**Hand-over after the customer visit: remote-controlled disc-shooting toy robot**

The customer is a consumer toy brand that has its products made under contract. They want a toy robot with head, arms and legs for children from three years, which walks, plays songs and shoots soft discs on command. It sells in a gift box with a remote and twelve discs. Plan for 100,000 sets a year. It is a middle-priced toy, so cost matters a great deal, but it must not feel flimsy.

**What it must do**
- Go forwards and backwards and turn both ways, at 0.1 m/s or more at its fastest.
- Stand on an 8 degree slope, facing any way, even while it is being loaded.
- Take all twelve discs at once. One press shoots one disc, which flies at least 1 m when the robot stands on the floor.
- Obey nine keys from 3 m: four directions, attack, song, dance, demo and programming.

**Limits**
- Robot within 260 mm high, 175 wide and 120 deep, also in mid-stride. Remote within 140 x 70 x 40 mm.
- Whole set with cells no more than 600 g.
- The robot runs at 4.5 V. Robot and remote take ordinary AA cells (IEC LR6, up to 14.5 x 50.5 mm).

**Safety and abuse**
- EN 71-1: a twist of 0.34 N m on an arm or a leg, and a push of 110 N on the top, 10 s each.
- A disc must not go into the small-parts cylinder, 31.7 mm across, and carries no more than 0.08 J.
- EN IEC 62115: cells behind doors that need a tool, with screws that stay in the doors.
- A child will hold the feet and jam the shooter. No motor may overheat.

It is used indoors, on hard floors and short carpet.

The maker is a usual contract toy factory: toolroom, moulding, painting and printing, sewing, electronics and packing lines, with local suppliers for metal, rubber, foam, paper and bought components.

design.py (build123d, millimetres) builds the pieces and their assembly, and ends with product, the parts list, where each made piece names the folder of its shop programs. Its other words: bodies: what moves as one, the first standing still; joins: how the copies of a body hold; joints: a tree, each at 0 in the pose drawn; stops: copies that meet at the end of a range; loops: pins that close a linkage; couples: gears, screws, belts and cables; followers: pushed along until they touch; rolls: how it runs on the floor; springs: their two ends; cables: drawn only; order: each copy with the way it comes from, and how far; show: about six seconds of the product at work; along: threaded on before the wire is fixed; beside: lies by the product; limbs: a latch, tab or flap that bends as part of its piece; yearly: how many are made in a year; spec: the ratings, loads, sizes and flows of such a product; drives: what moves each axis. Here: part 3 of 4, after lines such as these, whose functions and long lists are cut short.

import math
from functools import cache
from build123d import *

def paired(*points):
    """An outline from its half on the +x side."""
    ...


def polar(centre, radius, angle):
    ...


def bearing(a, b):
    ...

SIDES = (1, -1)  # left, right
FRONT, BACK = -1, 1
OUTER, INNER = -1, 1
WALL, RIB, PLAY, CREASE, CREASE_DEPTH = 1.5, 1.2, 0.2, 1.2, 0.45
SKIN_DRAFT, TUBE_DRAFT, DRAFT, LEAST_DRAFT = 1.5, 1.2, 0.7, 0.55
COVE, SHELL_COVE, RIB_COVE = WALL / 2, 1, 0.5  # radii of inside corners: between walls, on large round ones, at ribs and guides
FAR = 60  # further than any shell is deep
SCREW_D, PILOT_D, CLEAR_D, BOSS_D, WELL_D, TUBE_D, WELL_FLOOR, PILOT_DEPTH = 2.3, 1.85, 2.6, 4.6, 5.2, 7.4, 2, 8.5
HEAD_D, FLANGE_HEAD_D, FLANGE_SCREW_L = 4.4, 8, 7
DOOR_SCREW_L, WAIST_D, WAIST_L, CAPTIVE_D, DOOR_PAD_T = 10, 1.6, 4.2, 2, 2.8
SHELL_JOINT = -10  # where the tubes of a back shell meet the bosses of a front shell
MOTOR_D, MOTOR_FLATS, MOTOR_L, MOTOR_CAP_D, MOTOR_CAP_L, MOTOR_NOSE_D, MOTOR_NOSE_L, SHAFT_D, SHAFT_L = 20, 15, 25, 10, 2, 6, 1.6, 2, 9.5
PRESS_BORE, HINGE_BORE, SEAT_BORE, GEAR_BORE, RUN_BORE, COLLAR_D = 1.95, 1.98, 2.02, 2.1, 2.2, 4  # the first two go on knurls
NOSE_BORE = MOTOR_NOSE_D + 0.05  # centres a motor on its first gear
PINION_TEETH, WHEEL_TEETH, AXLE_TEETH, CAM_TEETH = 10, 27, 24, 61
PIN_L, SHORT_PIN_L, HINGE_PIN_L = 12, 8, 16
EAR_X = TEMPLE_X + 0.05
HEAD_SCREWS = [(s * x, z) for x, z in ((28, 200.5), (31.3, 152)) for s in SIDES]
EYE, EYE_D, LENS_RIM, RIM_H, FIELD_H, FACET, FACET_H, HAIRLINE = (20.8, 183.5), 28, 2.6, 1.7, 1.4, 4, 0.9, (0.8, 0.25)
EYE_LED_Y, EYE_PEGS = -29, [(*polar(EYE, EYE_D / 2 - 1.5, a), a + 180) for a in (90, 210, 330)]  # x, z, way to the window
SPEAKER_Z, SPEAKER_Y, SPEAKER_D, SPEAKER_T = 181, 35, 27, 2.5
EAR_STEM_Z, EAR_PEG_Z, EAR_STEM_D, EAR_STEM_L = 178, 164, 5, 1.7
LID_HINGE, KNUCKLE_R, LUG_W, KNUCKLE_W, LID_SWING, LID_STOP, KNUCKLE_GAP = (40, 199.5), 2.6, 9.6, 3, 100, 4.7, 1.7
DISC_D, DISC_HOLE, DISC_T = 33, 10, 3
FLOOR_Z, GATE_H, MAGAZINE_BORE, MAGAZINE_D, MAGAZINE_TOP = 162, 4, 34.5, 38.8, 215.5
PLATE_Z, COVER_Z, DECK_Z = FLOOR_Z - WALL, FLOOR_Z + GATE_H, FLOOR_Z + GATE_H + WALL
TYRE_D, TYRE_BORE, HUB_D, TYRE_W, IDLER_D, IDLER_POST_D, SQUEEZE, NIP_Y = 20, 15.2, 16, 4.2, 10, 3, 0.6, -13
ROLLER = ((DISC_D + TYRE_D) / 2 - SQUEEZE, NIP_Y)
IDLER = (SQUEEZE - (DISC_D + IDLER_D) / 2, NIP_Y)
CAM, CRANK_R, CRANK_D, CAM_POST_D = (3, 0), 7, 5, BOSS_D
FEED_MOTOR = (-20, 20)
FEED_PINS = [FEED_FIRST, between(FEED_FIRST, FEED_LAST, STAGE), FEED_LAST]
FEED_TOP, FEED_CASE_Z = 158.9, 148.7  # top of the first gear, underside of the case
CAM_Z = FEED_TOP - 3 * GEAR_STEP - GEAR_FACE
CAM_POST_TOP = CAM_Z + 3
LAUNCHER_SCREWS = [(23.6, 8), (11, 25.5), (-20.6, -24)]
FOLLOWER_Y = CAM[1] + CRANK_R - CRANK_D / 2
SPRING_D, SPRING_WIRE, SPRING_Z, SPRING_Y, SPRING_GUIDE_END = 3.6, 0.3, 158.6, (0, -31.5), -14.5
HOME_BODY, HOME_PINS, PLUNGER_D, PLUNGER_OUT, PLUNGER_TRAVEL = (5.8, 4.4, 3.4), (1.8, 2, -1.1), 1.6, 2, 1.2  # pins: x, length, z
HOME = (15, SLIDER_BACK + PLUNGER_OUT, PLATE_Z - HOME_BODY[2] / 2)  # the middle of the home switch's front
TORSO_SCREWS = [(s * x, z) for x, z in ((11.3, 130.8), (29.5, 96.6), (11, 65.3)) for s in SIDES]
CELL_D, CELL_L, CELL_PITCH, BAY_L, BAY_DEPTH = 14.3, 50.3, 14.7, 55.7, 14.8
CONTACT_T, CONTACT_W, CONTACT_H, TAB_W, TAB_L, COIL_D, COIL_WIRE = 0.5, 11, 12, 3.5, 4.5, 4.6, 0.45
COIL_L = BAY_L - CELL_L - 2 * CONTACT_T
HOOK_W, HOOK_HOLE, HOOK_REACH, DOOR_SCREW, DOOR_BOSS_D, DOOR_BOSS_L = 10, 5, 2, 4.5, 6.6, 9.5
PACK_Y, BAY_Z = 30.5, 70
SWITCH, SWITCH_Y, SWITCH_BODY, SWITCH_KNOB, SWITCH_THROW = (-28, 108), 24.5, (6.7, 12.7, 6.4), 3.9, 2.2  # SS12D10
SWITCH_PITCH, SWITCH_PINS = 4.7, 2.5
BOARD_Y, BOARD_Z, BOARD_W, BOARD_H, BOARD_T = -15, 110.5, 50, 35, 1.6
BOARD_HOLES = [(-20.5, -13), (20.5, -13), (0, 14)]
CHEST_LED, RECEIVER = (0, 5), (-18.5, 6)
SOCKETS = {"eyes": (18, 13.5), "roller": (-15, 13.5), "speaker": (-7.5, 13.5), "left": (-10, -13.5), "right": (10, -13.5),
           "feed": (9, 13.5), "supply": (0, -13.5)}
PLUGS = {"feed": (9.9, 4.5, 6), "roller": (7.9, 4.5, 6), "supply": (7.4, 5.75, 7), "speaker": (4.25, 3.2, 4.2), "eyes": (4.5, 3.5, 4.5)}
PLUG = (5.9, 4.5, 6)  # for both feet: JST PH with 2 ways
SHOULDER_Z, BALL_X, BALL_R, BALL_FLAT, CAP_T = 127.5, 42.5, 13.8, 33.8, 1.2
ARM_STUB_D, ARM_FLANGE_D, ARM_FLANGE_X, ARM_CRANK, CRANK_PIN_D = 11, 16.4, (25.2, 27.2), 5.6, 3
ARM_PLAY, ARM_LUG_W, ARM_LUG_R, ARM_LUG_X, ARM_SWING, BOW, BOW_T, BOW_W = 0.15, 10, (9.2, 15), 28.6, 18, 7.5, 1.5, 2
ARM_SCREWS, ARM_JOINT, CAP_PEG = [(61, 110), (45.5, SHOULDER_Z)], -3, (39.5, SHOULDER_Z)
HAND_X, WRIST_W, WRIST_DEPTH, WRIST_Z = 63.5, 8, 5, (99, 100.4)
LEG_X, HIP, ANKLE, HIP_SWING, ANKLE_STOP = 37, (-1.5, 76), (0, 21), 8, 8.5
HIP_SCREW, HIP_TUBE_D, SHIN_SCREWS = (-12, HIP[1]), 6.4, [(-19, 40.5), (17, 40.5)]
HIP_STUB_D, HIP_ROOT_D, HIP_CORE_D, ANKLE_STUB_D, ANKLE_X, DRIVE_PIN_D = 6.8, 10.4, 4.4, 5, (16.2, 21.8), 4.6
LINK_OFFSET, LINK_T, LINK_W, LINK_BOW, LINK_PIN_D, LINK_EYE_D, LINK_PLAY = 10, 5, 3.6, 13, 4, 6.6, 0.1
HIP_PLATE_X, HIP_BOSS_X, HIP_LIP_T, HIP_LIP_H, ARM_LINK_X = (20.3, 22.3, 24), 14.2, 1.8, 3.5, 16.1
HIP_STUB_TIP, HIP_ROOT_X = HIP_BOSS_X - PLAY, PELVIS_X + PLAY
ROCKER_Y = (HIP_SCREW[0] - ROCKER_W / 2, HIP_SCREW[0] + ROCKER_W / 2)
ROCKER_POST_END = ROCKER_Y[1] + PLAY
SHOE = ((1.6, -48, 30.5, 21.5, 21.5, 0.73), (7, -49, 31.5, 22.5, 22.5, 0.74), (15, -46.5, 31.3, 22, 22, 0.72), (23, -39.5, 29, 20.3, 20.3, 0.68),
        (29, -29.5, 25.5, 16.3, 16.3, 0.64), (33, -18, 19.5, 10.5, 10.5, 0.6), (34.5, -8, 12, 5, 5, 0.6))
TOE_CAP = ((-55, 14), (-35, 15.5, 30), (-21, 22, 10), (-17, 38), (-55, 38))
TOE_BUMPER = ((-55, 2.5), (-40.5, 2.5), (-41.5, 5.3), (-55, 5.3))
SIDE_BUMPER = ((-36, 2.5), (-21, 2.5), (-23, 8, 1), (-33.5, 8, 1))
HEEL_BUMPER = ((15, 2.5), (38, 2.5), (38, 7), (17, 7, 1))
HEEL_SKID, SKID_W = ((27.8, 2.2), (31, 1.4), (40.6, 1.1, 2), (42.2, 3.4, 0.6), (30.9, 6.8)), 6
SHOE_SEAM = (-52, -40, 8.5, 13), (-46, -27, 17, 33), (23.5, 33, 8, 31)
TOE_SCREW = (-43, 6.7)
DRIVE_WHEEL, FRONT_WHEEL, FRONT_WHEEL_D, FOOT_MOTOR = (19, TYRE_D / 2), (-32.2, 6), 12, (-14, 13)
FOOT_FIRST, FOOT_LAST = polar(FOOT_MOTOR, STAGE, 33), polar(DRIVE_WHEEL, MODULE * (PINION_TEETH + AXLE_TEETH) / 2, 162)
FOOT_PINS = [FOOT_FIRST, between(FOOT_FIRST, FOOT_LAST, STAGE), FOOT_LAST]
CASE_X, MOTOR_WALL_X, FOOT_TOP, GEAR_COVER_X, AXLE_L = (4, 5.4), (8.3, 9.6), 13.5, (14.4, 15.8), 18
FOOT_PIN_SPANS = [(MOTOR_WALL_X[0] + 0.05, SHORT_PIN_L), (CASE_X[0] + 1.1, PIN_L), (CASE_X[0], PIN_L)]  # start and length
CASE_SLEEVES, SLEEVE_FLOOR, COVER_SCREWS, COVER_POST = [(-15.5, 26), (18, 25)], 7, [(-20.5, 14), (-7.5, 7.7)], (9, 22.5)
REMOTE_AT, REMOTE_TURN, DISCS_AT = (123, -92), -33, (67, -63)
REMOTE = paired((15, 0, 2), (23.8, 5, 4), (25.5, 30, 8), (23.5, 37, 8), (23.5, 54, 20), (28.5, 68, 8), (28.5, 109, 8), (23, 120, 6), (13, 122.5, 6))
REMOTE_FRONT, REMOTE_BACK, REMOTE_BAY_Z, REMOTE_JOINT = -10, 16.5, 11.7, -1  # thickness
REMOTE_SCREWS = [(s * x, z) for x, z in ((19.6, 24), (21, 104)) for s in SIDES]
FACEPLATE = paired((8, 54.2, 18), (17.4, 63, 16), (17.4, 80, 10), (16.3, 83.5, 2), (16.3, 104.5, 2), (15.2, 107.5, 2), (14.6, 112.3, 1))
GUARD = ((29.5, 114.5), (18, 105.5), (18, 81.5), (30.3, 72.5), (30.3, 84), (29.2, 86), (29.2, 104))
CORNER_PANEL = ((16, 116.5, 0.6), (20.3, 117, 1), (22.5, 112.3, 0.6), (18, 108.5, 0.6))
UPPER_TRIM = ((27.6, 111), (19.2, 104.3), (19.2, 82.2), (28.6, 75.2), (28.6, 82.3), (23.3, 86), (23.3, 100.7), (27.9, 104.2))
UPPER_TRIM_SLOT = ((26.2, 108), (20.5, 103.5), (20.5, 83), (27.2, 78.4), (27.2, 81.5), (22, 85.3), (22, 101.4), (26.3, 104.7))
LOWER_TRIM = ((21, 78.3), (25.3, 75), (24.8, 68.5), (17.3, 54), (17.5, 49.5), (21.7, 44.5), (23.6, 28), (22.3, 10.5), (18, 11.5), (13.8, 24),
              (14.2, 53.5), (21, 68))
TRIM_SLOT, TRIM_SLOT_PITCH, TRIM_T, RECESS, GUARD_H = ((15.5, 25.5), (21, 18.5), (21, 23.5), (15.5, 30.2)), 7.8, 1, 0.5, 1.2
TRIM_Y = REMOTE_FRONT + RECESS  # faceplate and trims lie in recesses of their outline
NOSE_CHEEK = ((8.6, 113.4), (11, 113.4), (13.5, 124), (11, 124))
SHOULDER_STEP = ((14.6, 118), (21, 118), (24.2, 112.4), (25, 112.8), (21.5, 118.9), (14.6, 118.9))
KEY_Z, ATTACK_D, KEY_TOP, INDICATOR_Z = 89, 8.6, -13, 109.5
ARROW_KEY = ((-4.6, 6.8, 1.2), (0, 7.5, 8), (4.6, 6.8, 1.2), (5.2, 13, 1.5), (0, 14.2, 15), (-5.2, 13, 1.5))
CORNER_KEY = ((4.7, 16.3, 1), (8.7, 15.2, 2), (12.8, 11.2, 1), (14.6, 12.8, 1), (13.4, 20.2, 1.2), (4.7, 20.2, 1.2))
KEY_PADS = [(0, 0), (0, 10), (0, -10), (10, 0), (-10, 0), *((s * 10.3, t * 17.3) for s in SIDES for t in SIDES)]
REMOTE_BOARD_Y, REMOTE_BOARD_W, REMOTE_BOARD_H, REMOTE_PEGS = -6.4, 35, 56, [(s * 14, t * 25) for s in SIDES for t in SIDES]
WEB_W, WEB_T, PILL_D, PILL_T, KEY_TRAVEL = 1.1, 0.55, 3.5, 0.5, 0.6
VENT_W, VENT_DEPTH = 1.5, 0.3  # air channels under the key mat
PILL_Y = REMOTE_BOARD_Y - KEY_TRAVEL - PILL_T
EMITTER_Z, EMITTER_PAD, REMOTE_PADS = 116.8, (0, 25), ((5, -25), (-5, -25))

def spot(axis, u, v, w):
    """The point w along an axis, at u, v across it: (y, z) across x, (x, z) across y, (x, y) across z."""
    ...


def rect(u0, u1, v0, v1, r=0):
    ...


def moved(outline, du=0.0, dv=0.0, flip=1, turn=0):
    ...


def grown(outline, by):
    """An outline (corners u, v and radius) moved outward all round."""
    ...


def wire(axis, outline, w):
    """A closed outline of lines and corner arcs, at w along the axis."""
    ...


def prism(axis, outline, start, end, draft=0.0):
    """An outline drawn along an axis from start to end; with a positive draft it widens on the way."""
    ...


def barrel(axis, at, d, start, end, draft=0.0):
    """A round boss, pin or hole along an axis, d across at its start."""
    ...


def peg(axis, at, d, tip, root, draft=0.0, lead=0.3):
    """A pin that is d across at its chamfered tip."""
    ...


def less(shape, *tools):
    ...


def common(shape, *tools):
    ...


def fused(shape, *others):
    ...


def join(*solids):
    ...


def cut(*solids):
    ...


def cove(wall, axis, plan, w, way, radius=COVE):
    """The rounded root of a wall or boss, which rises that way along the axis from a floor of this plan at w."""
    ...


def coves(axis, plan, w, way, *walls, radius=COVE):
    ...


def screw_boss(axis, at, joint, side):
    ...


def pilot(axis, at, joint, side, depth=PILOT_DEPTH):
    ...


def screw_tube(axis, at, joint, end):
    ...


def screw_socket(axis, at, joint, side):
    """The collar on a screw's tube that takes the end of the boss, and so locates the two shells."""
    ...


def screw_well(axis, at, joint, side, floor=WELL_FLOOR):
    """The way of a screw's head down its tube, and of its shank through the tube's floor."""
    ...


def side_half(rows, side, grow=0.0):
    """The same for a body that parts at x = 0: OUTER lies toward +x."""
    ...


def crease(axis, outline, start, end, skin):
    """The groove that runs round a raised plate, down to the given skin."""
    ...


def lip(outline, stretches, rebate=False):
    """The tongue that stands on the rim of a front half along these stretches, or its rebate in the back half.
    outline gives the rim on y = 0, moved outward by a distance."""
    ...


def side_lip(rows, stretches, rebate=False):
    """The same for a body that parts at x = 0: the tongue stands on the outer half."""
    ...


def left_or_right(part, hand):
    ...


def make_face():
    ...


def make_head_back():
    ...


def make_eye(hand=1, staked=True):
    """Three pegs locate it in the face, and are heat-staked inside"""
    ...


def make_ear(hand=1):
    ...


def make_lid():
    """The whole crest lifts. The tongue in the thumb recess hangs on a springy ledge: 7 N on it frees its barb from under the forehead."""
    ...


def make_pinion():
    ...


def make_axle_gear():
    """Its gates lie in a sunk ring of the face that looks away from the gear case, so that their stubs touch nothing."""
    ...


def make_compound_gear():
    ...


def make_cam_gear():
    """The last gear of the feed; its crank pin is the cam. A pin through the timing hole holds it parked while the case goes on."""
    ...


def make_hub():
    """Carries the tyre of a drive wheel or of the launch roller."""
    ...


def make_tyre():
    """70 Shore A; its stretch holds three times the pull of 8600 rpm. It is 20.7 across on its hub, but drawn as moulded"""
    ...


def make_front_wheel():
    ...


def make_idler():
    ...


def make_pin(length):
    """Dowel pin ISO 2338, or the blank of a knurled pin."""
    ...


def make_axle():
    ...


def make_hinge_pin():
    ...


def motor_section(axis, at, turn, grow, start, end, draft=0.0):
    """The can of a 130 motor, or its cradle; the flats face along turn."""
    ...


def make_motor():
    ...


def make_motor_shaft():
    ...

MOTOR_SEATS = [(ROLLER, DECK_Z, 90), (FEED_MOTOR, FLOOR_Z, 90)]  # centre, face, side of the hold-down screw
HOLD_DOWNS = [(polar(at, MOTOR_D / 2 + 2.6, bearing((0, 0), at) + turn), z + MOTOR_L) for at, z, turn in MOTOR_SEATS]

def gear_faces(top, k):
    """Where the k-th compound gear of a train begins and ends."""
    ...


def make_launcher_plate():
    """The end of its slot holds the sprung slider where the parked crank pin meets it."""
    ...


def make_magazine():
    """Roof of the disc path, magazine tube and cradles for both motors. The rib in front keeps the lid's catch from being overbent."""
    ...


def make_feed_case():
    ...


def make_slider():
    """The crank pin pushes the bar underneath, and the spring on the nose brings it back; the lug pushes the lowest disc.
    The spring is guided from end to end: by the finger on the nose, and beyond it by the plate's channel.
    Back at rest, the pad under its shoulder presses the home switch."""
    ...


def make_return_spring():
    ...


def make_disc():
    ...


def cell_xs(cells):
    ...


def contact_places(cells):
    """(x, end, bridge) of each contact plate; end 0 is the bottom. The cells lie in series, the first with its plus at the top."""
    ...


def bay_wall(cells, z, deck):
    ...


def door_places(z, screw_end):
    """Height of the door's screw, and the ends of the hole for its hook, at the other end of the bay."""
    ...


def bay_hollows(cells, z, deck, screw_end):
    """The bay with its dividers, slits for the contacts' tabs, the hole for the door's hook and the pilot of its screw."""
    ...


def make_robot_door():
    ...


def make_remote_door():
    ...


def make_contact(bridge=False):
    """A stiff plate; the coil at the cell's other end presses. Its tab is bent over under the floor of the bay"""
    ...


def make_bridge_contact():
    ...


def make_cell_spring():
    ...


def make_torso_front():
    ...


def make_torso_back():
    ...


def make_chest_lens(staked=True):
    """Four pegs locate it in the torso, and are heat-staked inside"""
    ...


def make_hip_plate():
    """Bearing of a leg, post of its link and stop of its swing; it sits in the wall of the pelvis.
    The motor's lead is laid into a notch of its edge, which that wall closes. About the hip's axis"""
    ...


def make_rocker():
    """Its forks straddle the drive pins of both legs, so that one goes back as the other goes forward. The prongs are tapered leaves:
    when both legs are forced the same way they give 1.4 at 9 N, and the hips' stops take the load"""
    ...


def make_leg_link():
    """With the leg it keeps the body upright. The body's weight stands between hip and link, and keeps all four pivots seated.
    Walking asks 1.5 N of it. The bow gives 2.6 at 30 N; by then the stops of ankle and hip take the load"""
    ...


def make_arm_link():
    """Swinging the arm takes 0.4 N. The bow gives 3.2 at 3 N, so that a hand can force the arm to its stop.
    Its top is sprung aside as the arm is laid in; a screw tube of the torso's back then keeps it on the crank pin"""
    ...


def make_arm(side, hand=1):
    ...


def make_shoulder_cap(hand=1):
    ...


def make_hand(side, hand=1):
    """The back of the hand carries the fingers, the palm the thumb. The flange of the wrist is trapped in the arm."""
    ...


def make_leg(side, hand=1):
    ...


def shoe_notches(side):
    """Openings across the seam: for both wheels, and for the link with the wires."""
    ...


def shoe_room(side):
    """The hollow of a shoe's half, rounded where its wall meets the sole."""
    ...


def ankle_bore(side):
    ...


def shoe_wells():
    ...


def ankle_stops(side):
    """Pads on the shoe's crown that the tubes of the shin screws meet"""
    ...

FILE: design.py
@cache
def make_shoe(side, hand=1):
    """The shoe's halves clamp the gear case by its two sleeves, and carry the pin of the front wheel and the bushes of the ankle."""
    if hand < 0:
        return make_shoe(side).mirror(Plane.YZ)
    out, sleeve = -side, CASE_X[1]
    y, z = FRONT_WHEEL
    inside = [prism("x", ((y - 2, 1), (y + 2, 1), (y + 2, z + 2, 1.8), (y - 2, z + 2, 1.8)), out * (TYRE_W / 2 + 0.4), out * 25, LEAST_DRAFT),
              barrel("x", (FOOT_MOTOR[0], FOOT_MOTOR[1] + 6.6), 2.4, out * (MOTOR_L - MOTOR_WALL_X[0] + PLAY), out * 25, DRAFT),
              barrel("x", ANKLE, ANKLE_STUB_D + 2.6, out * ANKLE_X[0], out * 25, DRAFT)]
    for at in CASE_SLEEVES:
        inside += [barrel("x", at, BOSS_D, 0, out * sleeve, DRAFT),
                   barrel("x", at, TUBE_D if side == INNER else BOSS_D + 1, out * sleeve, out * 25, TUBE_DRAFT)]
    inside.append(screw_tube("x", TOE_SCREW, 0, -25) if side == INNER else screw_boss("x", TOE_SCREW, 0, 1))
    with BuildPart() as shoe:
        add(side_half(SHOE, side))
        cut(crease("x", TOE_CAP, side, out * 30, side_half(SHOE, side, -CREASE_DEPTH)))
        join(common(side_half(SHOE, side, 0.6), prism("x", TOE_CAP, 0, out * 30, -DRAFT)))
        join(*(common(side_half(SHOE, side, 0.7), prism("x", outline, 0, out * 30, -DRAFT)) for outline in (TOE_BUMPER, SIDE_BUMPER, HEEL_BUMPER)))
        join(prism("x", HEEL_SKID, 0, out * SKID_W / 2, -DRAFT), *ankle_stops(side),
             barrel("x", ANKLE, ANKLE_STUB_D + 3.6, out * ANKLE_X[1], out * 17, DRAFT))
        cut(less(shoe_room(side), *inside))
        if side == OUTER:
            join(*side_lip(SHOE, SHOE_SEAM))
        else:
            cut(*side_lip(SHOE, SHOE_SEAM, rebate=True))
            join(screw_socket("x", TOE_SCREW, 0, 1))
        cut(*shoe_notches(side), ankle_bore(side), barrel("x", FRONT_WHEEL, SHAFT_D + 0.1, 0, out * 6.2))
        cut(*(shoe_wells() if side == INNER else [pilot("x", TOE_SCREW, 0, 1, 7), *(pilot("x", at, 0, 1, 12.5) for at in CASE_SLEEVES)]))
    return shoe.part


# ---------------------------------------------------------------- foot gearbox, the same in both feet

LINK_FOOT = (ANKLE[0] + LINK_OFFSET, ANKLE[1])


def motor_pocket():
    return motor_section("x", FOOT_MOTOR, 90, 0.1, MOTOR_WALL_X[0], -6, LEAST_DRAFT)


def sleeve_bores(way):
    return [barrel("x", at, BOSS_D + PLAY, 0, way * CASE_X[1], DRAFT) for at in CASE_SLEEVES]


def pin_seats():
    return [barrel("x", at, SEAT_BORE, x - 0.05, FOOT_TOP) for at, (x, _) in zip(FOOT_PINS, FOOT_PIN_SPANS)]

def make_gear_case():
    (x0, x1), plan = CASE_X, ((-25, 5, 2), (24, 4.2, 2), (24.5, 15, 2), (21, 28, 3), (-18, 29, 3), (-25, 20, 3))
    nose, cradle = (motor_section("x", FOOT_MOTOR, 90, 1.45, x0, end, -DRAFT) for end in (MOTOR_WALL_X[1], -3))
    sleeves, post = [barrel("x", at, 7.6, x0, -x1, -DRAFT) for at in CASE_SLEEVES], barrel("x", COVER_POST, 3.8, GEAR_COVER_X[0], x1, DRAFT)
    with BuildPart() as case:
        add(prism("x", plan, x0, x1))
        join(nose, cradle, post)
        join(*sleeves, *(barrel("x", at, 7.6, x0, x1) for at in CASE_SLEEVES))
        for root in (*coves("x", plan, x0, -1, cradle, *sleeves), cove(post, "x", plan, x1, 1),
                     less(cove(nose, "x", plan, x1, 1), barrel("x", CASE_SLEEVES[0], TUBE_D + PLAY, x0, MOTOR_WALL_X[0], DRAFT))):
            join(root)
        join(prism("x", rect(CASE_SLEEVES[0][0] - 2.6, CASE_SLEEVES[0][0] + 2.6, 21, 23.5), x0, -3, -DRAFT))
        join(*(barrel("x", at, BOSS_D, GEAR_COVER_X[0], x1, DRAFT) for at in COVER_SCREWS))
        join(*(barrel("x", at, COLLAR_D, gear_faces(FOOT_TOP, k)[1] - PLAY, x0, DRAFT) for k, at in enumerate(FOOT_PINS)))
        join(barrel("x", FOOT_LAST, COLLAR_D, x0 - RIB, x0, DRAFT))  # closes the seat of the last pin
        join(barrel("x", LINK_FOOT, LINK_EYE_D, LINK_T / 2 + PLAY, x0, 20), peg("x", LINK_FOOT, LINK_PIN_D - 0.13, -LINK_T / 2 - 1.5, x0, LEAST_DRAFT))
        cut(motor_pocket(), barrel("x", FOOT_MOTOR, NOSE_BORE, 0, MOTOR_WALL_X[1]), barrel("x", DRIVE_WHEEL, GEAR_BORE, x0, x1))
        cut(*sleeve_bores(1), *sleeve_bores(-1), *pin_seats())
        cut(*(pilot("x", at, GEAR_COVER_X[0], -1, 5.2) for at in COVER_SCREWS))
    return case.part


def make_gear_cover():
    x0, x1 = GEAR_COVER_X
    with BuildPart() as cover:
        add(prism("x", ((-23.5, 10, 3), (-9, 4.5, 3), (21.6, 7, 2.5), (21.6, 13, 2.5), (10, 25, 2.5), (-9, 21.5, 3), (-23.5, 17, 3)), x0, x1))
        join(*(barrel("x", at, COLLAR_D, gear_faces(FOOT_TOP, k)[0] + PLAY, x0, DRAFT) for k, at in enumerate(FOOT_PINS)),
             barrel("x", DRIVE_WHEEL, COLLAR_D + 0.2, gear_faces(FOOT_TOP, 2)[0] + 0.4, x0, TUBE_DRAFT))
        join(*(barrel("x", at, COLLAR_D + 0.1, x1, x + length + RIB, -DRAFT) for at, (x, length) in zip(FOOT_PINS, FOOT_PIN_SPANS)))
        cut(*(barrel("x", at, SEAT_BORE, x + length + 0.15, x + 1, LEAST_DRAFT) for at, (x, length) in zip(FOOT_PINS, FOOT_PIN_SPANS)))
        cut(barrel("x", DRIVE_WHEEL, GEAR_BORE, x1, 9, LEAST_DRAFT), barrel("x", FOOT_MOTOR, SHAFT_D + 1, x0, x1),
            *(barrel("x", at, CLEAR_D, x0, x1) for at in COVER_SCREWS))
    return cover.part


# ---------------------------------------------------------------- remote


def key_outlines():
    return [*(moved(ARROW_KEY, 0, KEY_Z, turn=90 * k) for k in range(4)), *(moved(CORNER_KEY, 0, KEY_Z, s, turn) for s in SIDES for turn in (0, 180))]


def key_holes(start, end):
    return [*(prism("y", grown(outline, 0.3), start, end) for outline in key_outlines()), barrel("y", (0, KEY_Z), ATTACK_D + 0.6, start, end),
            barrel("y", (0, INDICATOR_Z), 4.2, start, end)]


def remote_body(face, bevel, grow=0.0):
    """Half of the remote, from the seam to a face with a bevelled edge."""
    side, outline = math.copysign(1, face), grown(REMOTE, grow)
    levels = ((0, 0), (face - side * bevel + side * grow * 0.4, -0.2), (face + side * grow, -0.2 - bevel - grow * 0.6))
    return Solid.make_loft([wire("y", grown(outline, inset), y) for y, inset in levels], ruled=True)


def nose(side, grow=0.0):
    return prism("y", grown(paired((11.5, 112.6, 1.5), (14.5, 124.8, 2)), grow), 0, side * (12 + grow), -3)


def emitter_notch():
    return fused(barrel("z", (0, 0), 5.2, EMITTER_Z + 1.1, 130), barrel("z", (0, 0), 6.2, 112, EMITTER_Z + 1.1))


def remote_lip(rebate=False):
    return lip(lambda grow: wire("y", grown(REMOTE, grow), 0), [(-35, 35, -1, 119.5)], rebate)


def make_remote_front():
    face, inner = REMOTE_FRONT, REMOTE_FRONT + WALL
    raised = [(paired((15, 0.3, 1), (23, 5, 1), (22, 9.5, 1), (15, 4.5, 1), (11.5, 7, 1)), 1.3),  # bumper, spine and rib of the grip
              (paired((8.2, 10, 1), (7.8, 20, 4), (4, 24, 2), (4, 39.5, 1), (5, 41, 1), (5, 46, 1)), 0.9),
              (paired((4.5, 47.7, 0.5), (6.3, 49, 0.5), (4.5, 50.3, 0.5)), 0.9)]
    with BuildPart() as shell:
        add(remote_body(face, 1.2))
        join(nose(FRONT), *(prism("y", moved(GUARD, flip=s), 0, face - GUARD_H, -2) for s in SIDES))
        join(*(prism("y", moved(NOSE_CHEEK, flip=s), face - 1.5, face - 2.8, -10) for s in SIDES))
        join(*(prism("y", outline, face + 1.4, face - height, -8) for outline, height in raised))
        cut(*(prism("y", rect(s * 6.6, s * 12.5, z, z + 1), face + 0.5, face - 1) for s in SIDES for z in (33.5, 41, 47.7)))
        cut(*(prism("y", moved(CORNER_PANEL, flip=s), face + 0.5, face - 1, 20) for s in SIDES),
            *(prism("y", moved(SHOULDER_STEP, flip=s), face + 0.4, face - 1) for s in SIDES))
        cut(*(prism("y", grown(outline, 0.1), TRIM_Y, face - 0.1) for outline in (FACEPLATE, *(moved(LOWER_TRIM, flip=s) for s in SIDES))),
            *(prism("y", grown(moved(UPPER_TRIM, flip=s), 0.1), TRIM_Y - GUARD_H, face - GUARD_H - 0.1) for s in SIDES))
        inside = [*(screw_boss("y", at, REMOTE_JOINT, FRONT) for at in REMOTE_SCREWS),
                  *(barrel("y", (x, KEY_Z + z), 4, REMOTE_BOARD_Y, face, DRAFT) for x, z in REMOTE_PEGS),
                  *(barrel("y", (x, KEY_Z + z), 2, REMOTE_BOARD_Y + BOARD_T - 0.2, face) for x, z in REMOTE_PEGS),
                  prism("y", rect(-4.5, 4.5, EMITTER_Z + 1.1, EMITTER_Z + 2.3), 0, face, LEAST_DRAFT)]
        cut(less(remote_body(face, 1.2, -WALL), *inside))
        join(*remote_lip())
        cut(*key_holes(inner, face), emitter_notch(), *(pilot("y", at, REMOTE_JOINT, FRONT, 7.6) for at in REMOTE_SCREWS))
    return shell.part


def make_remote_back():
    deck, tubes = REMOTE_BACK - WALL, [screw_tube("y", at, REMOTE_JOINT, FAR) for at in REMOTE_SCREWS]
    posts = [barrel("y", (x, KEY_Z + z), 3.4, REMOTE_BOARD_Y + BOARD_T + 0.05, REMOTE_BACK - BAY_DEPTH - 1 if z < 0 else REMOTE_BACK - 1, DRAFT)
             for x, z in REMOTE_PEGS]
    standing = [bay_wall(2, REMOTE_BAY_Z, REMOTE_BACK), *tubes[2:],
                barrel("y", (0, door_places(REMOTE_BAY_Z, 1)[0]), DOOR_BOSS_D, REMOTE_BACK - DOOR_BOSS_L, REMOTE_BACK, DRAFT),
                prism("y", rect(-4.5, 4.5, EMITTER_Z + 1.1, EMITTER_Z + 2.3), 0, REMOTE_BACK, LEAST_DRAFT)]
    room = less(remote_body(REMOTE_BACK, 2.4, -WALL),
                *(prism("y", rect(x - math.copysign(4, x), x + math.copysign(6, x), z - 3, z + 3), 0, REMOTE_BACK, DRAFT) for x, z in REMOTE_SCREWS[:2]))
    x, z = REMOTE_SCREWS[0]
    room = room.fillet(COVE, [edge for edge in room.edges() if abs((at := edge.center()).X) > x + 2 and at.Y > WALL and abs(abs(at.Z - z) - 3) < 0.3])
    with BuildPart() as shell:
        add(remote_body(REMOTE_BACK, 2.4))
        join(nose(BACK), *(prism("y", moved(GUARD, flip=s), 0, 7, -2) for s in SIDES))
        cut(less(less(room, *standing, *tubes[:2]), *coves("y", REMOTE, deck, -1, *standing, *(post for post in posts if post.center().Z > KEY_Z))))
        cut(*remote_lip(rebate=True))
        join(*posts, *(screw_tube("y", at, REMOTE_JOINT, 0) for at in REMOTE_SCREWS[2:]),
             *(screw_socket("y", at, REMOTE_JOINT, FRONT) for at in REMOTE_SCREWS[2:]),
             *(barrel("y", at, BOSS_D, REMOTE_JOINT, 0) for at in REMOTE_SCREWS[:2]))
        cut(emitter_notch(), *(screw_well("y", at, REMOTE_JOINT, BACK) for at in REMOTE_SCREWS))
        cut(*bay_hollows(2, REMOTE_BAY_Z, REMOTE_BACK, 1))
    return shell.part


def make_faceplate():
    with BuildPart() as plate:
        add(prism("y", FACEPLATE, TRIM_Y, TRIM_Y - TRIM_T))
        cut(*key_holes(TRIM_Y, TRIM_Y - TRIM_T))
    return plate.part


def make_upper_trim(hand=1):
    with BuildPart() as trim:
        add(prism("y", UPPER_TRIM, TRIM_Y - GUARD_H, TRIM_Y - GUARD_H - TRIM_T))
        cut(prism("y", UPPER_TRIM_SLOT, TRIM_Y, TRIM_Y - 3))
    return left_or_right(trim.part, hand)


def make_lower_trim(hand=1):
    with BuildPart() as trim:
        add(prism("y", LOWER_TRIM, TRIM_Y, TRIM_Y - TRIM_T))
        cut(*(prism("y", moved(tuple((*p, 0.8) for p in TRIM_SLOT), -0.5 * (k == 2), k * TRIM_SLOT_PITCH), TRIM_Y, TRIM_Y - 3)
              for k in range(3)))
    return left_or_right(trim.part, hand)


def make_key_mat():
    """Nine keys on one skin. Each stands on a thin web over a hollow, and 2 N lays its pill on the board.
    An air channel under each column of keys opens their hollows to both ends of the mat."""
    inner = REMOTE_FRONT + WALL
    with BuildPart() as mat:
        add(prism("y", rect(-16.8, 16.8, KEY_Z - 22.3, KEY_Z + 22.3, 2), inner, REMOTE_BOARD_Y))
        join(*(prism("y", outline, inner, KEY_TOP, -1) for outline in key_outlines()), barrel("y", (0, KEY_Z), ATTACK_D, inner, KEY_TOP, -1))
        hollows = [barrel("y", (0, KEY_Z), ATTACK_D + 2 * WEB_W, REMOTE_BOARD_Y, inner + WEB_T),
                   *(prism("y", grown(outline, WEB_W), REMOTE_BOARD_Y, inner + WEB_T) for outline in key_outlines())]
        cut(*hollows, prism("y", rect(-2.1, 2.1, INDICATOR_Z - 2.1, INDICATOR_Z + 5, 2), inner, REMOTE_BOARD_Y))
        cut(*(prism("y", rect(x - VENT_W / 2, x + VENT_W / 2, KEY_Z - FAR, KEY_Z + FAR), REMOTE_BOARD_Y, REMOTE_BOARD_Y - VENT_DEPTH)
              for x, z in KEY_PADS if z == 0))
        join(*(barrel("y", (x, KEY_Z + z), PILL_D, PILL_Y, inner) for x, z in KEY_PADS))
    return mat.part


def make_pill():
    with BuildPart() as pill:
        Cylinder(PILL_D / 2, PILL_T, align=(Align.CENTER, Align.CENTER, Align.MIN))
    return pill.part


# ---------------------------------------------------------------- boards and bought parts


def make_main_board():
    with BuildPart() as board:  # its parts face the back; x is the robot's right
        with BuildSketch():
            RectangleRounded(BOARD_W, BOARD_H, 2)
            with Locations(*BOARD_HOLES):
                Circle(2.7 / 2, mode=Mode.SUBTRACT)
        extrude(amount=BOARD_T)
    return board.part


def make_remote_board():
    with BuildPart() as board:
        with BuildSketch():
            RectangleRounded(REMOTE_BOARD_W, REMOTE_BOARD_H, 2)
            with Locations(*REMOTE_PEGS):
                Circle(2.2 / 2, mode=Mode.SUBTRACT)
        extrude(amount=BOARD_T)
    return board.part


def make_screw(length, head_d=HEAD_D):
    """Pan-head tapping screw 2.3 with a cross recess; with the wide head, a flange screw."""
    r = SCREW_D / 2
    with BuildPart() as screw:
        with BuildSketch(Plane.XZ):
            Polygon((0, -length), (0.25, -length), (r, 1.8 - length), (r, 0), (head_d / 2, 0), (head_d / 2, 0.6), (2.19, 0.7), (2.19, 1.1),
                    (1.45, 1.9), (0, 1.9), align=None)
        revolve(axis=Axis.Z)
        with BuildSketch(Plane.XY.offset(1.9)):
            Rectangle(2.4, 0.6)
            Rectangle(0.6, 2.4)
        extrude(amount=-1.1, mode=Mode.SUBTRACT)
    return screw.part


def make_door_screw():
    """Captive countersunk tapping screw 2.3 with a waist and a cross recess, down from the top of its head."""
    r = SCREW_D / 2
    with BuildPart() as screw:
        with BuildSketch(Plane.XZ):
            Polygon((0, -DOOR_SCREW_L), (0.25, -DOOR_SCREW_L), (r, 1.8 - DOOR_SCREW_L), (r, -WAIST_L), (WAIST_D / 2, -WAIST_L),
                    (WAIST_D / 2, (WAIST_D - HEAD_D) / 2), (HEAD_D / 2, 0), (0, 0), align=None)
        revolve(axis=Axis.Z)
        with BuildSketch():
            Rectangle(2.2, 0.6)
            Rectangle(0.6, 2.2)
        extrude(amount=-0.8, mode=Mode.SUBTRACT)
    return screw.part


def make_cell():
    with BuildPart() as cell:
        Cylinder(CELL_D / 2, CELL_L - 1.2, align=(Align.CENTER, Align.CENTER, Align.MIN))
        chamfer(cell.edges().filter_by(GeomType.CIRCLE), 0.45)
        join(barrel("z", (0, 0), 5.1, 1, CELL_L))
    return cell.part


def make_led(d, height, leads):
    with BuildPart() as led:
        add(barrel("z", (0, 0), d, 0, height))
        fillet(led.edges().sort_by(Axis.Z)[-1], d / 2 - 0.15)
        join(barrel("z", (0, 0), d + 0.8, 0, 1))
        if leads:
            join(prism("z", rect(-1.5, 1.5, -0.25, 0.25), -leads, 0))
    return led.part


def make_emitter():
    """5 mm infrared LED, its leads bent to the board."""
    reach = EMITTER_Z - KEY_Z - EMITTER_PAD[1]
    with BuildPart() as led:
        add(make_led(5, 8.6, reach + 0.25))
        join(prism("z", rect(-1.5, 1.5, REMOTE_BOARD_Y + BOARD_T, 0), -reach - 0.25, -reach + 0.25))
    return led.part


def make_receiver():
    with BuildPart() as receiver:
        Box(5, 6.9, 3, align=(Align.CENTER, Align.CENTER, Align.MIN))
        with Locations((0, 0.5, 2.6)):
            Sphere(2.1)
    return receiver.part


def make_plug(size=PLUG):
    with BuildPart() as plug:
        Box(*size, align=(Align.CENTER, Align.CENTER, Align.MIN))
        Box(size[0] - 0.7, size[1] - 1.3, size[2] + 2, align=(Align.CENTER, Align.CENTER, Align.MIN))
    return plug.part


def make_home_switch():
    (w, depth, h), (x, length, z) = HOME_BODY, HOME_PINS
    with BuildPart() as switch:
        add(prism("y", rect(-w / 2, w / 2, -h / 2, h / 2), 0, depth))
        join(*(prism("y", rect(s * x - 0.4, s * x + 0.4, z - 0.15, z + 0.15), depth, depth + length) for s in SIDES))
        cut(barrel("y", (0, 0), PLUNGER_D + 0.1, 0, depth - 1))
    return switch.part


def make_home_plunger():
    with BuildPart() as plunger:
        add(peg("y", (0, 0), PLUNGER_D, -PLUNGER_OUT, HOME_BODY[1] - 1.3))
    return plunger.part


def make_speaker():
    with BuildPart() as speaker:
        with BuildSketch(Plane.XZ):
            Polygon((0, 1.2), (SPEAKER_D / 2 - 1.3, 0.3), (SPEAKER_D / 2 - 1.3, 0), (SPEAKER_D / 2, 0), (SPEAKER_D / 2, SPEAKER_T), (7, 3.6),
                    (7, 5.5), (0, 5.5), align=None)
        revolve(axis=Axis.Z)
    return speaker.part


def switch_knob(grow=0.0, throw=0.0):
    w = SWITCH_KNOB / 2 + grow
    return prism("y", rect(-w, w, -w + SWITCH_THROW / 2 - throw, w + SWITCH_THROW / 2), -1.5 - grow, 5)


def make_switch():
    w, h, depth = SWITCH_BODY
    with BuildPart() as switch:
        add(prism("y", rect(-w / 2, w / 2, -h / 2, h / 2), -depth, 0))
        join(*(prism("y", rect(-0.6, 0.6, z - 0.3, z + 0.3), -depth - SWITCH_PINS, -depth) for z in (-SWITCH_PITCH, 0, SWITCH_PITCH)))
        cut(switch_knob(0.05, SWITCH_THROW))
    return switch.part


def make_switch_knob():
    with BuildPart() as knob:
        add(switch_knob())
    return knob.part


# ---------------------------------------------------------------- places

X, Y, Z = Vector(1, 0, 0), Vector(0, 1, 0), Vector(0, 0, 1)


def stand(axis, at, w, way=1, turn=0):
    """Puts a piece's z along an axis at w, and its x at an angle across that axis."""
    return Plane(spot(axis, *at, w), x_dir=spot(axis, *polar((0, 0), 1, turn), 0), z_dir=spot(axis, 0, 0, way)).location


def phases(centres, last_teeth, last_angle):
    """The angle of each gear of a train, from the motor's pinion on, at which its teeth lie in the gaps of the next."""
    angles = [last_angle]
    for k in range(len(centres) - 1, 0, -1):
        line, teeth = bearing(centres[k - 1], centres[k]), last_teeth if k == len(centres) - 1 else WHEEL_TEETH
        angles.insert(0, line - (angles[0] - line - 180 - 180 / teeth) * teeth / PINION_TEETH)
    return angles


FOOT_PHASES = phases([FOOT_MOTOR, *FOOT_PINS, DRIVE_WHEEL], AXLE_TEETH, 0)
FEED_PHASES = phases([FEED_MOTOR, *FEED_PINS, CAM], CAM_TEETH, 90)
LEGS = [Pos(s * LEG_X, 0, 0) for s in SIDES]
HELD = Pos(*REMOTE_AT, 0) * Rot(0, 0, REMOTE_TURN)
BAYS = [(Pos(0, 0, 0), 3, BAY_Z, PACK_Y), (HELD, 2, REMOTE_BAY_Z, REMOTE_BACK)]
MAIN_BOARD = stand("y", (0, BOARD_Z), BOARD_Y, 1, 180)


def contact_at(bay, k):
    place, cells, z, deck = bay
    x, end, _ = contact_places(cells)[k]
    return place * Pos(x, deck - BAY_DEPTH, z + end * BAY_L) * Rot(0, 180 * end, 0)


def contacts_at(bridges):
    return [contact_at(bay, k) for bay in BAYS for k, (_, _, bridge) in enumerate(contact_places(bay[1])) if bridge == bridges]


def cells_at(lift):
    """Along each cell from its minus end."""
    return [place * stand("z", (x, deck - BAY_DEPTH / 2), z + BAY_L / 2 + (-1) ** k * (CONTACT_T + lift - BAY_L / 2), (-1) ** k)
            for place, cells, z, deck in BAYS for k, x in enumerate(cell_xs(cells))]


# Every tapping screw: what it holds, and where its head bears
SHORT_SCREWS = {
    "left cover": [LEGS[0] * stand("x", at, GEAR_COVER_X[1]) for at in COVER_SCREWS],
    "right cover": [LEGS[1] * stand("x", at, GEAR_COVER_X[1]) for at in COVER_SCREWS],
}
DOOR_SCREWS = {
    "robot door": [stand("y", (0, door_places(BAY_Z, 0)[0]), PACK_Y + DOOR_PAD_T)],
    "remote door": [HELD * stand("y", (0, door_places(REMOTE_BAY_Z, 1)[0]), REMOTE_BACK + DOOR_PAD_T)],
}
SCREWS = {
    "head": [stand("y", at, SHELL_JOINT + WELL_FLOOR) for at in HEAD_SCREWS],
    "torso": [stand("y", at, SHELL_JOINT + WELL_FLOOR) for at in TORSO_SCREWS],
    "board": [MAIN_BOARD * Pos(*at, BOARD_T) for at in BOARD_HOLES],
    "remote": [HELD * stand("y", at, REMOTE_JOINT + WELL_FLOOR) for at in REMOTE_SCREWS],
}
LONG_SCREWS = {"launcher": [stand("z", at, DECK_Z) for at in LAUNCHER_SCREWS]}
FLANGE_SCREWS = {"rocker": [stand("y", (0, HIP[1]), ROCKER_POST_END)], "motors": [stand("z", at, z) for at, z in HOLD_DOWNS],
                 "cam": [stand("z", CAM, CAM_POST_TOP)]}
for name, s, leg in zip(("left", "right"), SIDES, LEGS):
    SCREWS[f"{name} arm"] = [stand("y", (s * x, z), ARM_JOINT + WELL_FLOOR) for x, z in ARM_SCREWS]
    SCREWS[f"{name} hip"] = [leg * stand("x", HIP_SCREW, s * WELL_FLOOR, s)]
    SCREWS[f"{name} shin"] = [leg * stand("x", at, -s * WELL_FLOOR, -s) for at in SHIN_SCREWS]
    SCREWS[f"{name} toe"] = [leg * stand("x", TOE_SCREW, -s * WELL_FLOOR, -s)]
    LONG_SCREWS[f"{name} shoe"] = [leg * stand("x", at, -s * SLEEVE_FLOOR, -s) for at in CASE_SLEEVES]
    FLANGE_SCREWS[f"{name} pivot"] = [stand("x", HIP, s * HIP_STUB_TIP, -s)]
    FLANGE_SCREWS[f"{name} ear"] = [stand("x", (0, EAR_STEM_Z), s * (EAR_X - EAR_STEM_L), -s)]
SCREW_KINDS = {"Short screw": SHORT_SCREWS, "Door screw": DOOR_SCREWS, "Screw": SCREWS, "Long screw": LONG_SCREWS, "Flange screw": FLANGE_SCREWS}


def all_of(places, piece):
    return [place * piece for group in places.values() for place in group]


if __name__ == "__main__":
    pinion, compound_gear, hub, tyre, motor, motor_shaft = make_pinion(), make_compound_gear(), make_hub(), make_tyre(), make_motor(), make_motor_shaft()
    gear_case, gear_cover, axle, axle_gear, front_wheel = make_gear_case(), make_gear_cover(), make_axle(), make_axle_gear(), make_front_wheel()
    hip_plate, leg_link, arm_link, pin, short_pin = make_hip_plate(), make_leg_link(), make_arm_link(), make_pin(PIN_L), make_pin(SHORT_PIN_L)
    disc, cell, cell_spring, contact, bridge_contact, plug = make_disc(), make_cell(), make_cell_spring(), make_contact(), make_bridge_contact(), make_plug()
    eye_led, pill = make_led(3, 5.2, 2.5), make_pill()
    motors = [*(leg * stand("x", FOOT_MOTOR, MOTOR_WALL_X[0], 1, 90) for leg in LEGS),
              *(stand("z", at, z, -1, bearing((0, 0), at)) for at, z, _ in MOTOR_SEATS)]
    wheels = [*(leg * stand("x", DRIVE_WHEEL, -TYRE_W / 2) for leg in LEGS), stand("z", ROLLER, COVER_Z - 0.5, -1)]
    assembly = Compound(children=[
        make_torso_front(),  # Torso front-1
        make_torso_back(),  # Torso back-1
        make_chest_lens(),  # Chest lens-1
        Pos(0, PACK_Y, BAY_Z + BAY_L / 2) * make_robot_door(),  # Robot door-1
        make_face(),  # Face-1
        make_head_back(),  # Head back-1
        make_lid(),  # Crest lid-1
        stand("x", LID_HINGE, -HINGE_PIN_L / 2) * make_hinge_pin(),  # Hinge pin-1
        make_eye(1),  # Left eye-1
        make_eye(-1),  # Right eye-1
        Pos(EAR_X, 0, 0) * make_ear(1),  # Left ear-1
        Pos(-EAR_X, 0, 0) * make_ear(-1),  # Right ear-1
        make_arm(FRONT, 1),  # Left arm front-1
        make_arm(BACK, 1),  # Left arm back-1
        make_arm(FRONT, -1),  # Right arm front-1
        make_arm(BACK, -1),  # Right arm back-1
        make_shoulder_cap(1),  # Left shoulder cap-1
        make_shoulder_cap(-1),  # Right shoulder cap-1
        Pos(HAND_X, 0, 0) * make_hand(OUTER, 1),  # Left hand back-1
        Pos(HAND_X, 0, 0) * make_hand(INNER, 1),  # Left palm-1
        Pos(-HAND_X, 0, 0) * make_hand(OUTER, -1),  # Right hand back-1
        Pos(-HAND_X, 0, 0) * make_hand(INNER, -1),  # Right palm-1
        LEGS[0] * make_leg(OUTER, 1),  # Left outer leg-1
        LEGS[0] * make_leg(INNER, 1),  # Left inner leg-1
        LEGS[1] * make_leg(OUTER, -1),  # Right outer leg-1
        LEGS[1] * make_leg(INNER, -1),  # Right inner leg-1
        LEGS[0] * make_shoe(OUTER, 1),  # Left outer shoe-1
        LEGS[0] * make_shoe(INNER, 1),  # Left inner shoe-1
        LEGS[1] * make_shoe(OUTER, -1),  # Right outer shoe-1
        LEGS[1] * make_shoe(INNER, -1),  # Right inner shoe-1
        *[Pos(0, *HIP) * Rot(0, 90 - 90 * s, 0) * hip_plate for s in SIDES],  # Hip plate
        Pos(0, 0, HIP[1]) * make_rocker(),  # Rocker-1
        *[leg * stand("x", LINK_FOOT, -LINK_T / 2, 1, bearing(ANKLE, HIP)) * leg_link for leg in LEGS],  # Leg link
        *[stand("x", HIP_SCREW, s * (ARM_LINK_X + BOW_W / 2) - BOW_W / 2, 1, bearing(HIP_SCREW, (ARM_CRANK, SHOULDER_Z))) * arm_link for s in SIDES],  # Arm link
        *[leg * gear_case for leg in LEGS],  # Gear case
        *[leg * gear_cover for leg in LEGS],  # Gear cover
        *[place * motor for place in motors],  # Motor
        *[place * motor_shaft for place in motors],  # Motor shaft
        *[leg * stand("x", FOOT_MOTOR, FOOT_TOP + 0.7, -1, FOOT_PHASES[0]) * pinion for leg in LEGS],  # Pinion
        stand("z", FEED_MOTOR, FEED_TOP + 1.1, -1, FEED_PHASES[0]) * pinion,  # Pinion
        *[leg * stand("x", at, gear_faces(FOOT_TOP, k)[0], -1, FOOT_PHASES[k + 1]) * compound_gear for leg in LEGS for k, at in enumerate(FOOT_PINS)],  # Compound gear
        *[stand("z", at, gear_faces(FEED_TOP, k)[0], -1, FEED_PHASES[k + 1]) * compound_gear for k, at in enumerate(FEED_PINS)],  # Compound gear
        *[leg * stand("x", FOOT_PINS[0], FOOT_PIN_SPANS[0][0]) * short_pin for leg in LEGS],  # Short pin
        *[leg * stand("x", FOOT_PINS[k], FOOT_PIN_SPANS[k][0]) * pin for leg in LEGS for k in (1, 2)],  # Pin
        *[leg * stand("x", FRONT_WHEEL, -PIN_L / 2) * pin for leg in LEGS],  # Pin
        *[stand("z", at, FEED_CASE_Z) * pin for at in FEED_PINS],  # Pin
        *[leg * stand("x", DRIVE_WHEEL, -TYRE_W / 2) * axle for leg in LEGS],  # Axle
        *[leg * stand("x", DRIVE_WHEEL, CASE_X[1] + PLAY) * axle_gear for leg in LEGS],  # Axle gear
        *[place * hub for place in wheels],  # Hub
        *[place * tyre for place in wheels],  # Tyre
        *[leg * stand("x", FRONT_WHEEL, -TYRE_W / 2) * front_wheel for leg in LEGS],  # Front wheel
        make_launcher_plate(),  # Launcher plate-1
        make_magazine(),  # Magazine-1
        make_feed_case(),  # Feed case-1
        stand("z", CAM, CAM_Z, 1, FEED_PHASES[-1]) * make_cam_gear(),  # Cam gear-1

        make_slider(),  # Slider-1
        stand("y", (CAM[0], SPRING_Z), SPRING_Y[1]) * make_return_spring(),  # Return spring-1
        Pos(*IDLER, FLOOR_Z + PLAY) * make_idler(),  # Idler-1
        Pos(*HOME) * make_home_switch(),  # Home switch-1
        Pos(*HOME) * make_home_plunger(),  # Home plunger-1
        MAIN_BOARD * make_main_board(),  # Main board-1
        *[MAIN_BOARD * Pos(*at, BOARD_T) * plug for name, at in SOCKETS.items() if name not in PLUGS],  # Plug
        MAIN_BOARD * Pos(*SOCKETS["feed"], BOARD_T) * make_plug(PLUGS["feed"]),  # Feed plug-1
        MAIN_BOARD * Pos(*SOCKETS["roller"], BOARD_T) * make_plug(PLUGS["roller"]),  # Roller plug-1
        MAIN_BOARD * Pos(*SOCKETS["supply"], BOARD_T) * make_plug(PLUGS["supply"]),  # Supply plug-1
        MAIN_BOARD * Pos(*SOCKETS["speaker"], BOARD_T) * make_plug(PLUGS["speaker"]),  # Speaker plug-1
        MAIN_BOARD * Pos(*SOCKETS["eyes"], BOARD_T) * make_plug(PLUGS["eyes"]),  # Eye plug-1
        MAIN_BOARD * stand("z", CHEST_LED, 0, -1) * make_led(5, 8.6, 0),  # Chest light-1
        MAIN_BOARD * stand("z", RECEIVER, 0, -1) * make_receiver(),  # Receiver-1
        *[stand("y", (s * EYE[0], EYE[1]), EYE_LED_Y + 1, -1) * eye_led for s in SIDES],  # Eye light
        stand("y", (0, SPEAKER_Z), SPEAKER_Y, -1) * make_speaker(),  # Speaker-1
        Pos(SWITCH[0], SWITCH_Y, SWITCH[1]) * make_switch(),  # Switch-1
        Pos(SWITCH[0], SWITCH_Y, SWITCH[1]) * make_switch_knob(),  # Switch knob-1
        *[place * contact for place in contacts_at(False)],  # End contact
        *[place * bridge_contact for place in contacts_at(True)],  # Bridge contact
        *[place * cell_spring for place in cells_at(0)],  # Cell spring
        *[place * cell for place in cells_at(COIL_L)],  # Cell
        HELD * make_remote_front(),  # Remote front-1
        HELD * make_remote_back(),  # Remote back-1
        HELD * Pos(0, REMOTE_BACK, REMOTE_BAY_Z + BAY_L / 2) * Rot(0, 180, 0) * make_remote_door(),  # Remote door-1
        HELD * make_faceplate(),  # Faceplate-1
        HELD * make_upper_trim(1),  # Right upper trim-1
        HELD * make_upper_trim(-1),  # Left upper trim-1
        HELD * make_lower_trim(1),  # Right lower trim-1
        HELD * make_lower_trim(-1),  # Left lower trim-1
        HELD * make_key_mat(),  # Key mat-1
        *[HELD * stand("y", (x, KEY_Z + z), PILL_Y) * pill for x, z in KEY_PADS],  # Carbon pill
        HELD * stand("y", (0, KEY_Z), REMOTE_BOARD_Y, 1, 180) * make_remote_board(),  # Remote board-1
        HELD * Pos(0, 0, EMITTER_Z) * make_emitter(),  # Emitter-1
        HELD * stand("y", (0, INDICATOR_Z), REMOTE_BOARD_Y, -1) * make_led(3, 5.2, 0),  # Indicator-1
        *all_of(SHORT_SCREWS, make_screw(6)),  # Short screw
        *all_of(DOOR_SCREWS, make_door_screw()),  # Door screw
        *all_of(SCREWS, make_screw(8)),  # Screw
        *all_of(LONG_SCREWS, make_screw(12)),  # Long screw
        *all_of(FLANGE_SCREWS, make_screw(FLANGE_SCREW_L, FLANGE_HEAD_D)),  # Flange screw
        *[Pos(*DISCS_AT, k * DISC_T) * disc for k in range(4)],  # Yellow disc
        *[Pos(*DISCS_AT, k * DISC_T) * disc for k in range(4, 8)],  # Blue disc
        *[Pos(*DISCS_AT, k * DISC_T) * disc for k in range(8, 12)],  # Red disc
        Pos(0, 0, FLOOR_Z) * disc,  # Blue disc
    ])


# ---------------------------------------------------------------- product

WHITE, TURQUOISE, SMOKE, NATURAL, GREY = "#f4f1ee plastic", "#55d3c8 plastic", "#1b3533 plastic", "#ece8dc plastic", "#1d4a47 plastic"
POM = "acetal (POM)"
MADE = [
    ("ABS", WHITE, ["Torso front", "Torso back", "Robot door", "Face", "Head back", "Remote front", "Remote back", "Remote door",
                    *(f"{side} {piece}" for side in ("Left", "Right") for piece in ("arm front", "arm back", "outer leg", "inner leg"))]),
    ("ABS", TURQUOISE, ["Crest lid",
                        *(f"{side} {piece}" for side in ("Left", "Right")
                          for piece in ("ear", "shoulder cap", "hand back", "palm", "outer shoe", "inner shoe", "upper trim", "lower trim"))]),
    ("ABS", GREY, ["Gear case", "Gear cover", "Launcher plate", "Magazine", "Feed case"]),
    ("ABS", "#8d8780 paint", ["Faceplate"]),
    ("PC", SMOKE, ["Chest lens", "Left eye", "Right eye"]),
    (POM, NATURAL, ["Hip plate", "Rocker", "Leg link", "Arm link", "Pinion", "Axle gear", "Hub", "Front wheel", "Cam gear", "Slider", "Idler"]),
    ("PA6", NATURAL, ["Compound gear"]),
    ("rubber NR", "black rubber", ["Tyre"]),
    ("silicone", WHITE, ["Key mat"]),
    ("cold-heading steel C10C", "nickel", ["Axle", "Hinge pin"]),
    ("steel DC01", "nickel", ["End contact", "Bridge contact"]),
    ("spring steel", "steel", ["Return spring"]),
    ("spring steel", "nickel", ["Cell spring"]),
    ("FR4", "#1f7a3a plastic", ["Main board", "Remote board"]),
]
MOTOR = "brushed motor 130 with knurled shaft, 4.5 V 8600 rpm, 1.5 mN m and 0.64 A at stall, with 100 nF"
SLIDE_SWITCH, DETECTOR = "slide switch SS12D10, 2 A", "detector switch with plunger, normally open, 0.3 N"
pieces = {name: {"folder": name.lower().replace(" ", "_"), "material": material, "finish": finish} for material, finish, names in MADE
          for name in names}
pieces |= {f"{name} disc": {"folder": "disc", "material": "foam", "finish": f"{colour} plastic"} for name,
           colour in (("Yellow", "#f2cd12"), ("Blue", "#7fb2dc"), ("Red", "#cf2440"))}
pieces |= {name: pieces[name] | {"set": True} for name in ("End contact", "Bridge contact", "Chest lens", "Left eye", "Right eye")}
pieces["Arm link"] |= {"flexible": True}
pieces |= {
    "Motor": {"bought": MOTOR, "material": "steel", "finish": "zinc steel", "grams": 15},
    "Motor shaft": {"bought": MOTOR, "material": "steel", "finish": "steel", "grams": 0.8},
    "Switch": {"bought": SLIDE_SWITCH, "finish": "zinc steel", "grams": 1},
    "Switch knob": {"bought": SLIDE_SWITCH, "finish": "red plastic", "grams": 0.1},
    "Home switch": {"bought": DETECTOR, "finish": "black plastic", "grams": 0.15},
    "Home plunger": {"bought": DETECTOR, "finish": "white plastic", "grams": 0.01},
    "Speaker": {"bought": "speaker 27 mm, 8 ohm 0.5 W", "finish": "black plastic", "grams": 5},
    "Chest light": {"bought": "red LED 5 mm 20 mA", "finish": "red plastic", "grams": 0.3},
    "Eye light": {"bought": "green LED 3 mm 3.0 V 20 mA", "finish": "clear", "grams": 0.15},
    "Indicator": {"bought": "red LED 3 mm 20 mA", "finish": "clear", "grams": 0.15},
    "Emitter": {"bought": "infrared LED 5 mm 940 nm 100 mA", "finish": "clear", "grams": 0.3},
    "Receiver": {"bought": "infrared receiver TSOP38238, 38 kHz", "finish": "black plastic", "grams": 0.4},
    "Plug": {"bought": "JST PH 2-way socket with its keyed plug, 2 A", "finish": "white plastic", "grams": 0.2},
    "Feed plug": {"bought": "JST PH 4-way socket with its keyed plug, 2 A", "finish": "white plastic", "grams": 0.35},
    "Roller plug": {"bought": "JST PH 3-way socket with its keyed plug, 2 A", "finish": "white plastic", "grams": 0.3},
    "Supply plug": {"bought": "JST XH 2-way socket with its keyed plug, 3 A", "finish": "white plastic", "grams": 0.35},
    "Speaker plug": {"bought": "Molex PicoBlade 2-way socket with its keyed plug, 1 A", "finish": "white plastic", "grams": 0.1},
    "Eye plug": {"bought": "JST ZH 2-way socket with its keyed plug, 1 A", "finish": "white plastic", "grams": 0.1},
    "Carbon pill": {"bought": "conductive rubber pill 3.5 x 0.5 for keypads", "finish": "black rubber", "grams": 0.01},
    "Cell": {"bought": "CELL AA", "finish": "#b3261e paint"},
    "Pin": {"bought": f"ISO2338 2x{PIN_L}"},
    "Short pin": {"bought": f"ISO2338 2x{SHORT_PIN_L}"},
    "Short screw": {"bought": "TAPPING 2.3x6"},
    "Door screw": {"bought": "captive countersunk tapping screw 2.3 x 10 with waisted shank, cross recess", "material": "steel", "finish": "zinc steel",
                   "grams": 0.25, "threads": [{"male": True, "d": SCREW_D, "pitch": -1, "from": [0, 0, -WAIST_L], "to": [0, 0, -DOOR_SCREW_L]}]},
    "Screw": {"bought": "TAPPING 2.3x8"},
    "Long screw": {"bought": "TAPPING 2.3x12"},
    "Flange screw": {"bought": "flange-head tapping screw 2.3 x 7, cross recess", "material": "steel", "finish": "zinc steel", "grams": 0.5,
                     "threads": [{"male": True, "d": SCREW_D, "pitch": -1, "from": [0, 0, 0], "to": [0, 0, -FLANGE_SCREW_L]}]},
}


def copies(name, *numbers):
    return [f"{name}-{n}" for n in numbers]


def screws(*groups):
    """The copies of the screws of these groups."""
    return [f"{kind}-{n + 1}" for kind, places in SCREW_KINDS.items() for n,
            group in enumerate(g for g in places for _ in places[g]) if group in groups]


def hinge(name, on, moves, at, axis, **more):
    return {"name": name, "type": "hinge", "on": on, "moves": moves, "at": list(at), "axis": list(axis), **more}


def put(*names, way=None, travel=30, **more):
    return {"put": list(names), **({"from": list(way), "travel": travel} if way else {}), **more}


def group(name, *steps):
    return {"group": name, "steps": list(steps)}


def add_train(name, on, axis, centres, levels, parts, last, last_teeth):
    """Bodies, hinges and couples of a motor and three compound gears that turn the joint named last."""
    names = [f"{name} rotor", *(f"{name} gear {k}" for k in (1, 2, 3))]
    for body, at, level, members in zip(names, centres, levels, parts):
        bodies[body] = members
        joints.append(hinge(body, on, body, spot(axis, *at, level), spot(axis, 0, 0, 1)))
    for k, (body, drive) in enumerate(zip(names, [*names[1:], last])):
        couples.append({"follows": body, "drive": drive, "ratio": -(last_teeth if k == 3 else WHEEL_TEETH) / PINION_TEETH,
                        "between": [parts[k][-1], parts[k + 1][-1]]})


STACK, LOADED_DISC = [f"{colour} disc-{n}" for colour in ("Yellow", "Blue", "Red") for n in range(1, 5)], "Blue disc-5"
SPRUNG = dict(zip(("Bridge contact-1", "Bridge contact-2", "End contact-2", "Bridge contact-3", "End contact-4"),
                  copies("Cell spring", 1, 2, 3, 4, 5)))
PILLS = copies("Carbon pill", *range(1, len(KEY_PADS) + 1))
ALL_PLUGS = [*copies("Plug", *range(1, len(SOCKETS) - len(PLUGS) + 1)), "Feed plug-1", "Roller plug-1", "Supply plug-1", "Speaker plug-1", "Eye plug-1"]
ROCK = 6
bodies = {"torso": [], "rocker": ["Rocker-1"], "lid": ["Crest lid-1"], "roller": ["Motor shaft-3", "Hub-3", "Tyre-3"], "idler": ["Idler-1"],
          "cam": ["Cam gear-1"], "slider": ["Slider-1"], "disc": [LOADED_DISC], "knob": ["Switch knob-1"], "plunger": ["Home plunger-1"]}
joints = [
    hinge("rocker", "torso", "rocker", (0, ROCKER_Y[0], HIP[1]), Y, range=[-ROCK, ROCK]),
    hinge("lid", "torso", "lid", (0, *LID_HINGE), -X, range=[0, LID_SWING], after={"catch": 5}),
    hinge("roller", "torso", "roller", (*ROLLER, FLOOR_Z), Z),
    hinge("idler", "torso", "idler", (*IDLER, FLOOR_Z), Z),
    hinge("feed", "torso", "cam", (*CAM, CAM_Z), Z),
    {"name": "slider", "type": "slide", "on": "torso", "moves": "slider", "at": [CAM[0], FOLLOWER_Y, SPRING_Z], "axis": list(-Y),
     "range": [0, 2 * CRANK_R]},
    {"name": "home", "type": "slide", "on": "torso", "moves": "plunger", "at": list(HOME), "axis": list(-Y), "range": [0, PLUNGER_TRAVEL]},
    {"name": "shot", "type": "slide", "on": "torso", "moves": "disc", "at": [0, 0, FLOOR_Z], "axis": list(-Y), "range": [0, 120], "loose": True},
    {"name": "power", "type": "slide", "on": "torso", "moves": "knob", "at": [SWITCH[0], SWITCH_Y, SWITCH[1]], "axis": list(-Z),
     "range": [0, SWITCH_THROW],
     "holds_by": ["Switch knob-1", "Switch-1"]},
]
couples, loops, drives, side_steps = [], [], [], []
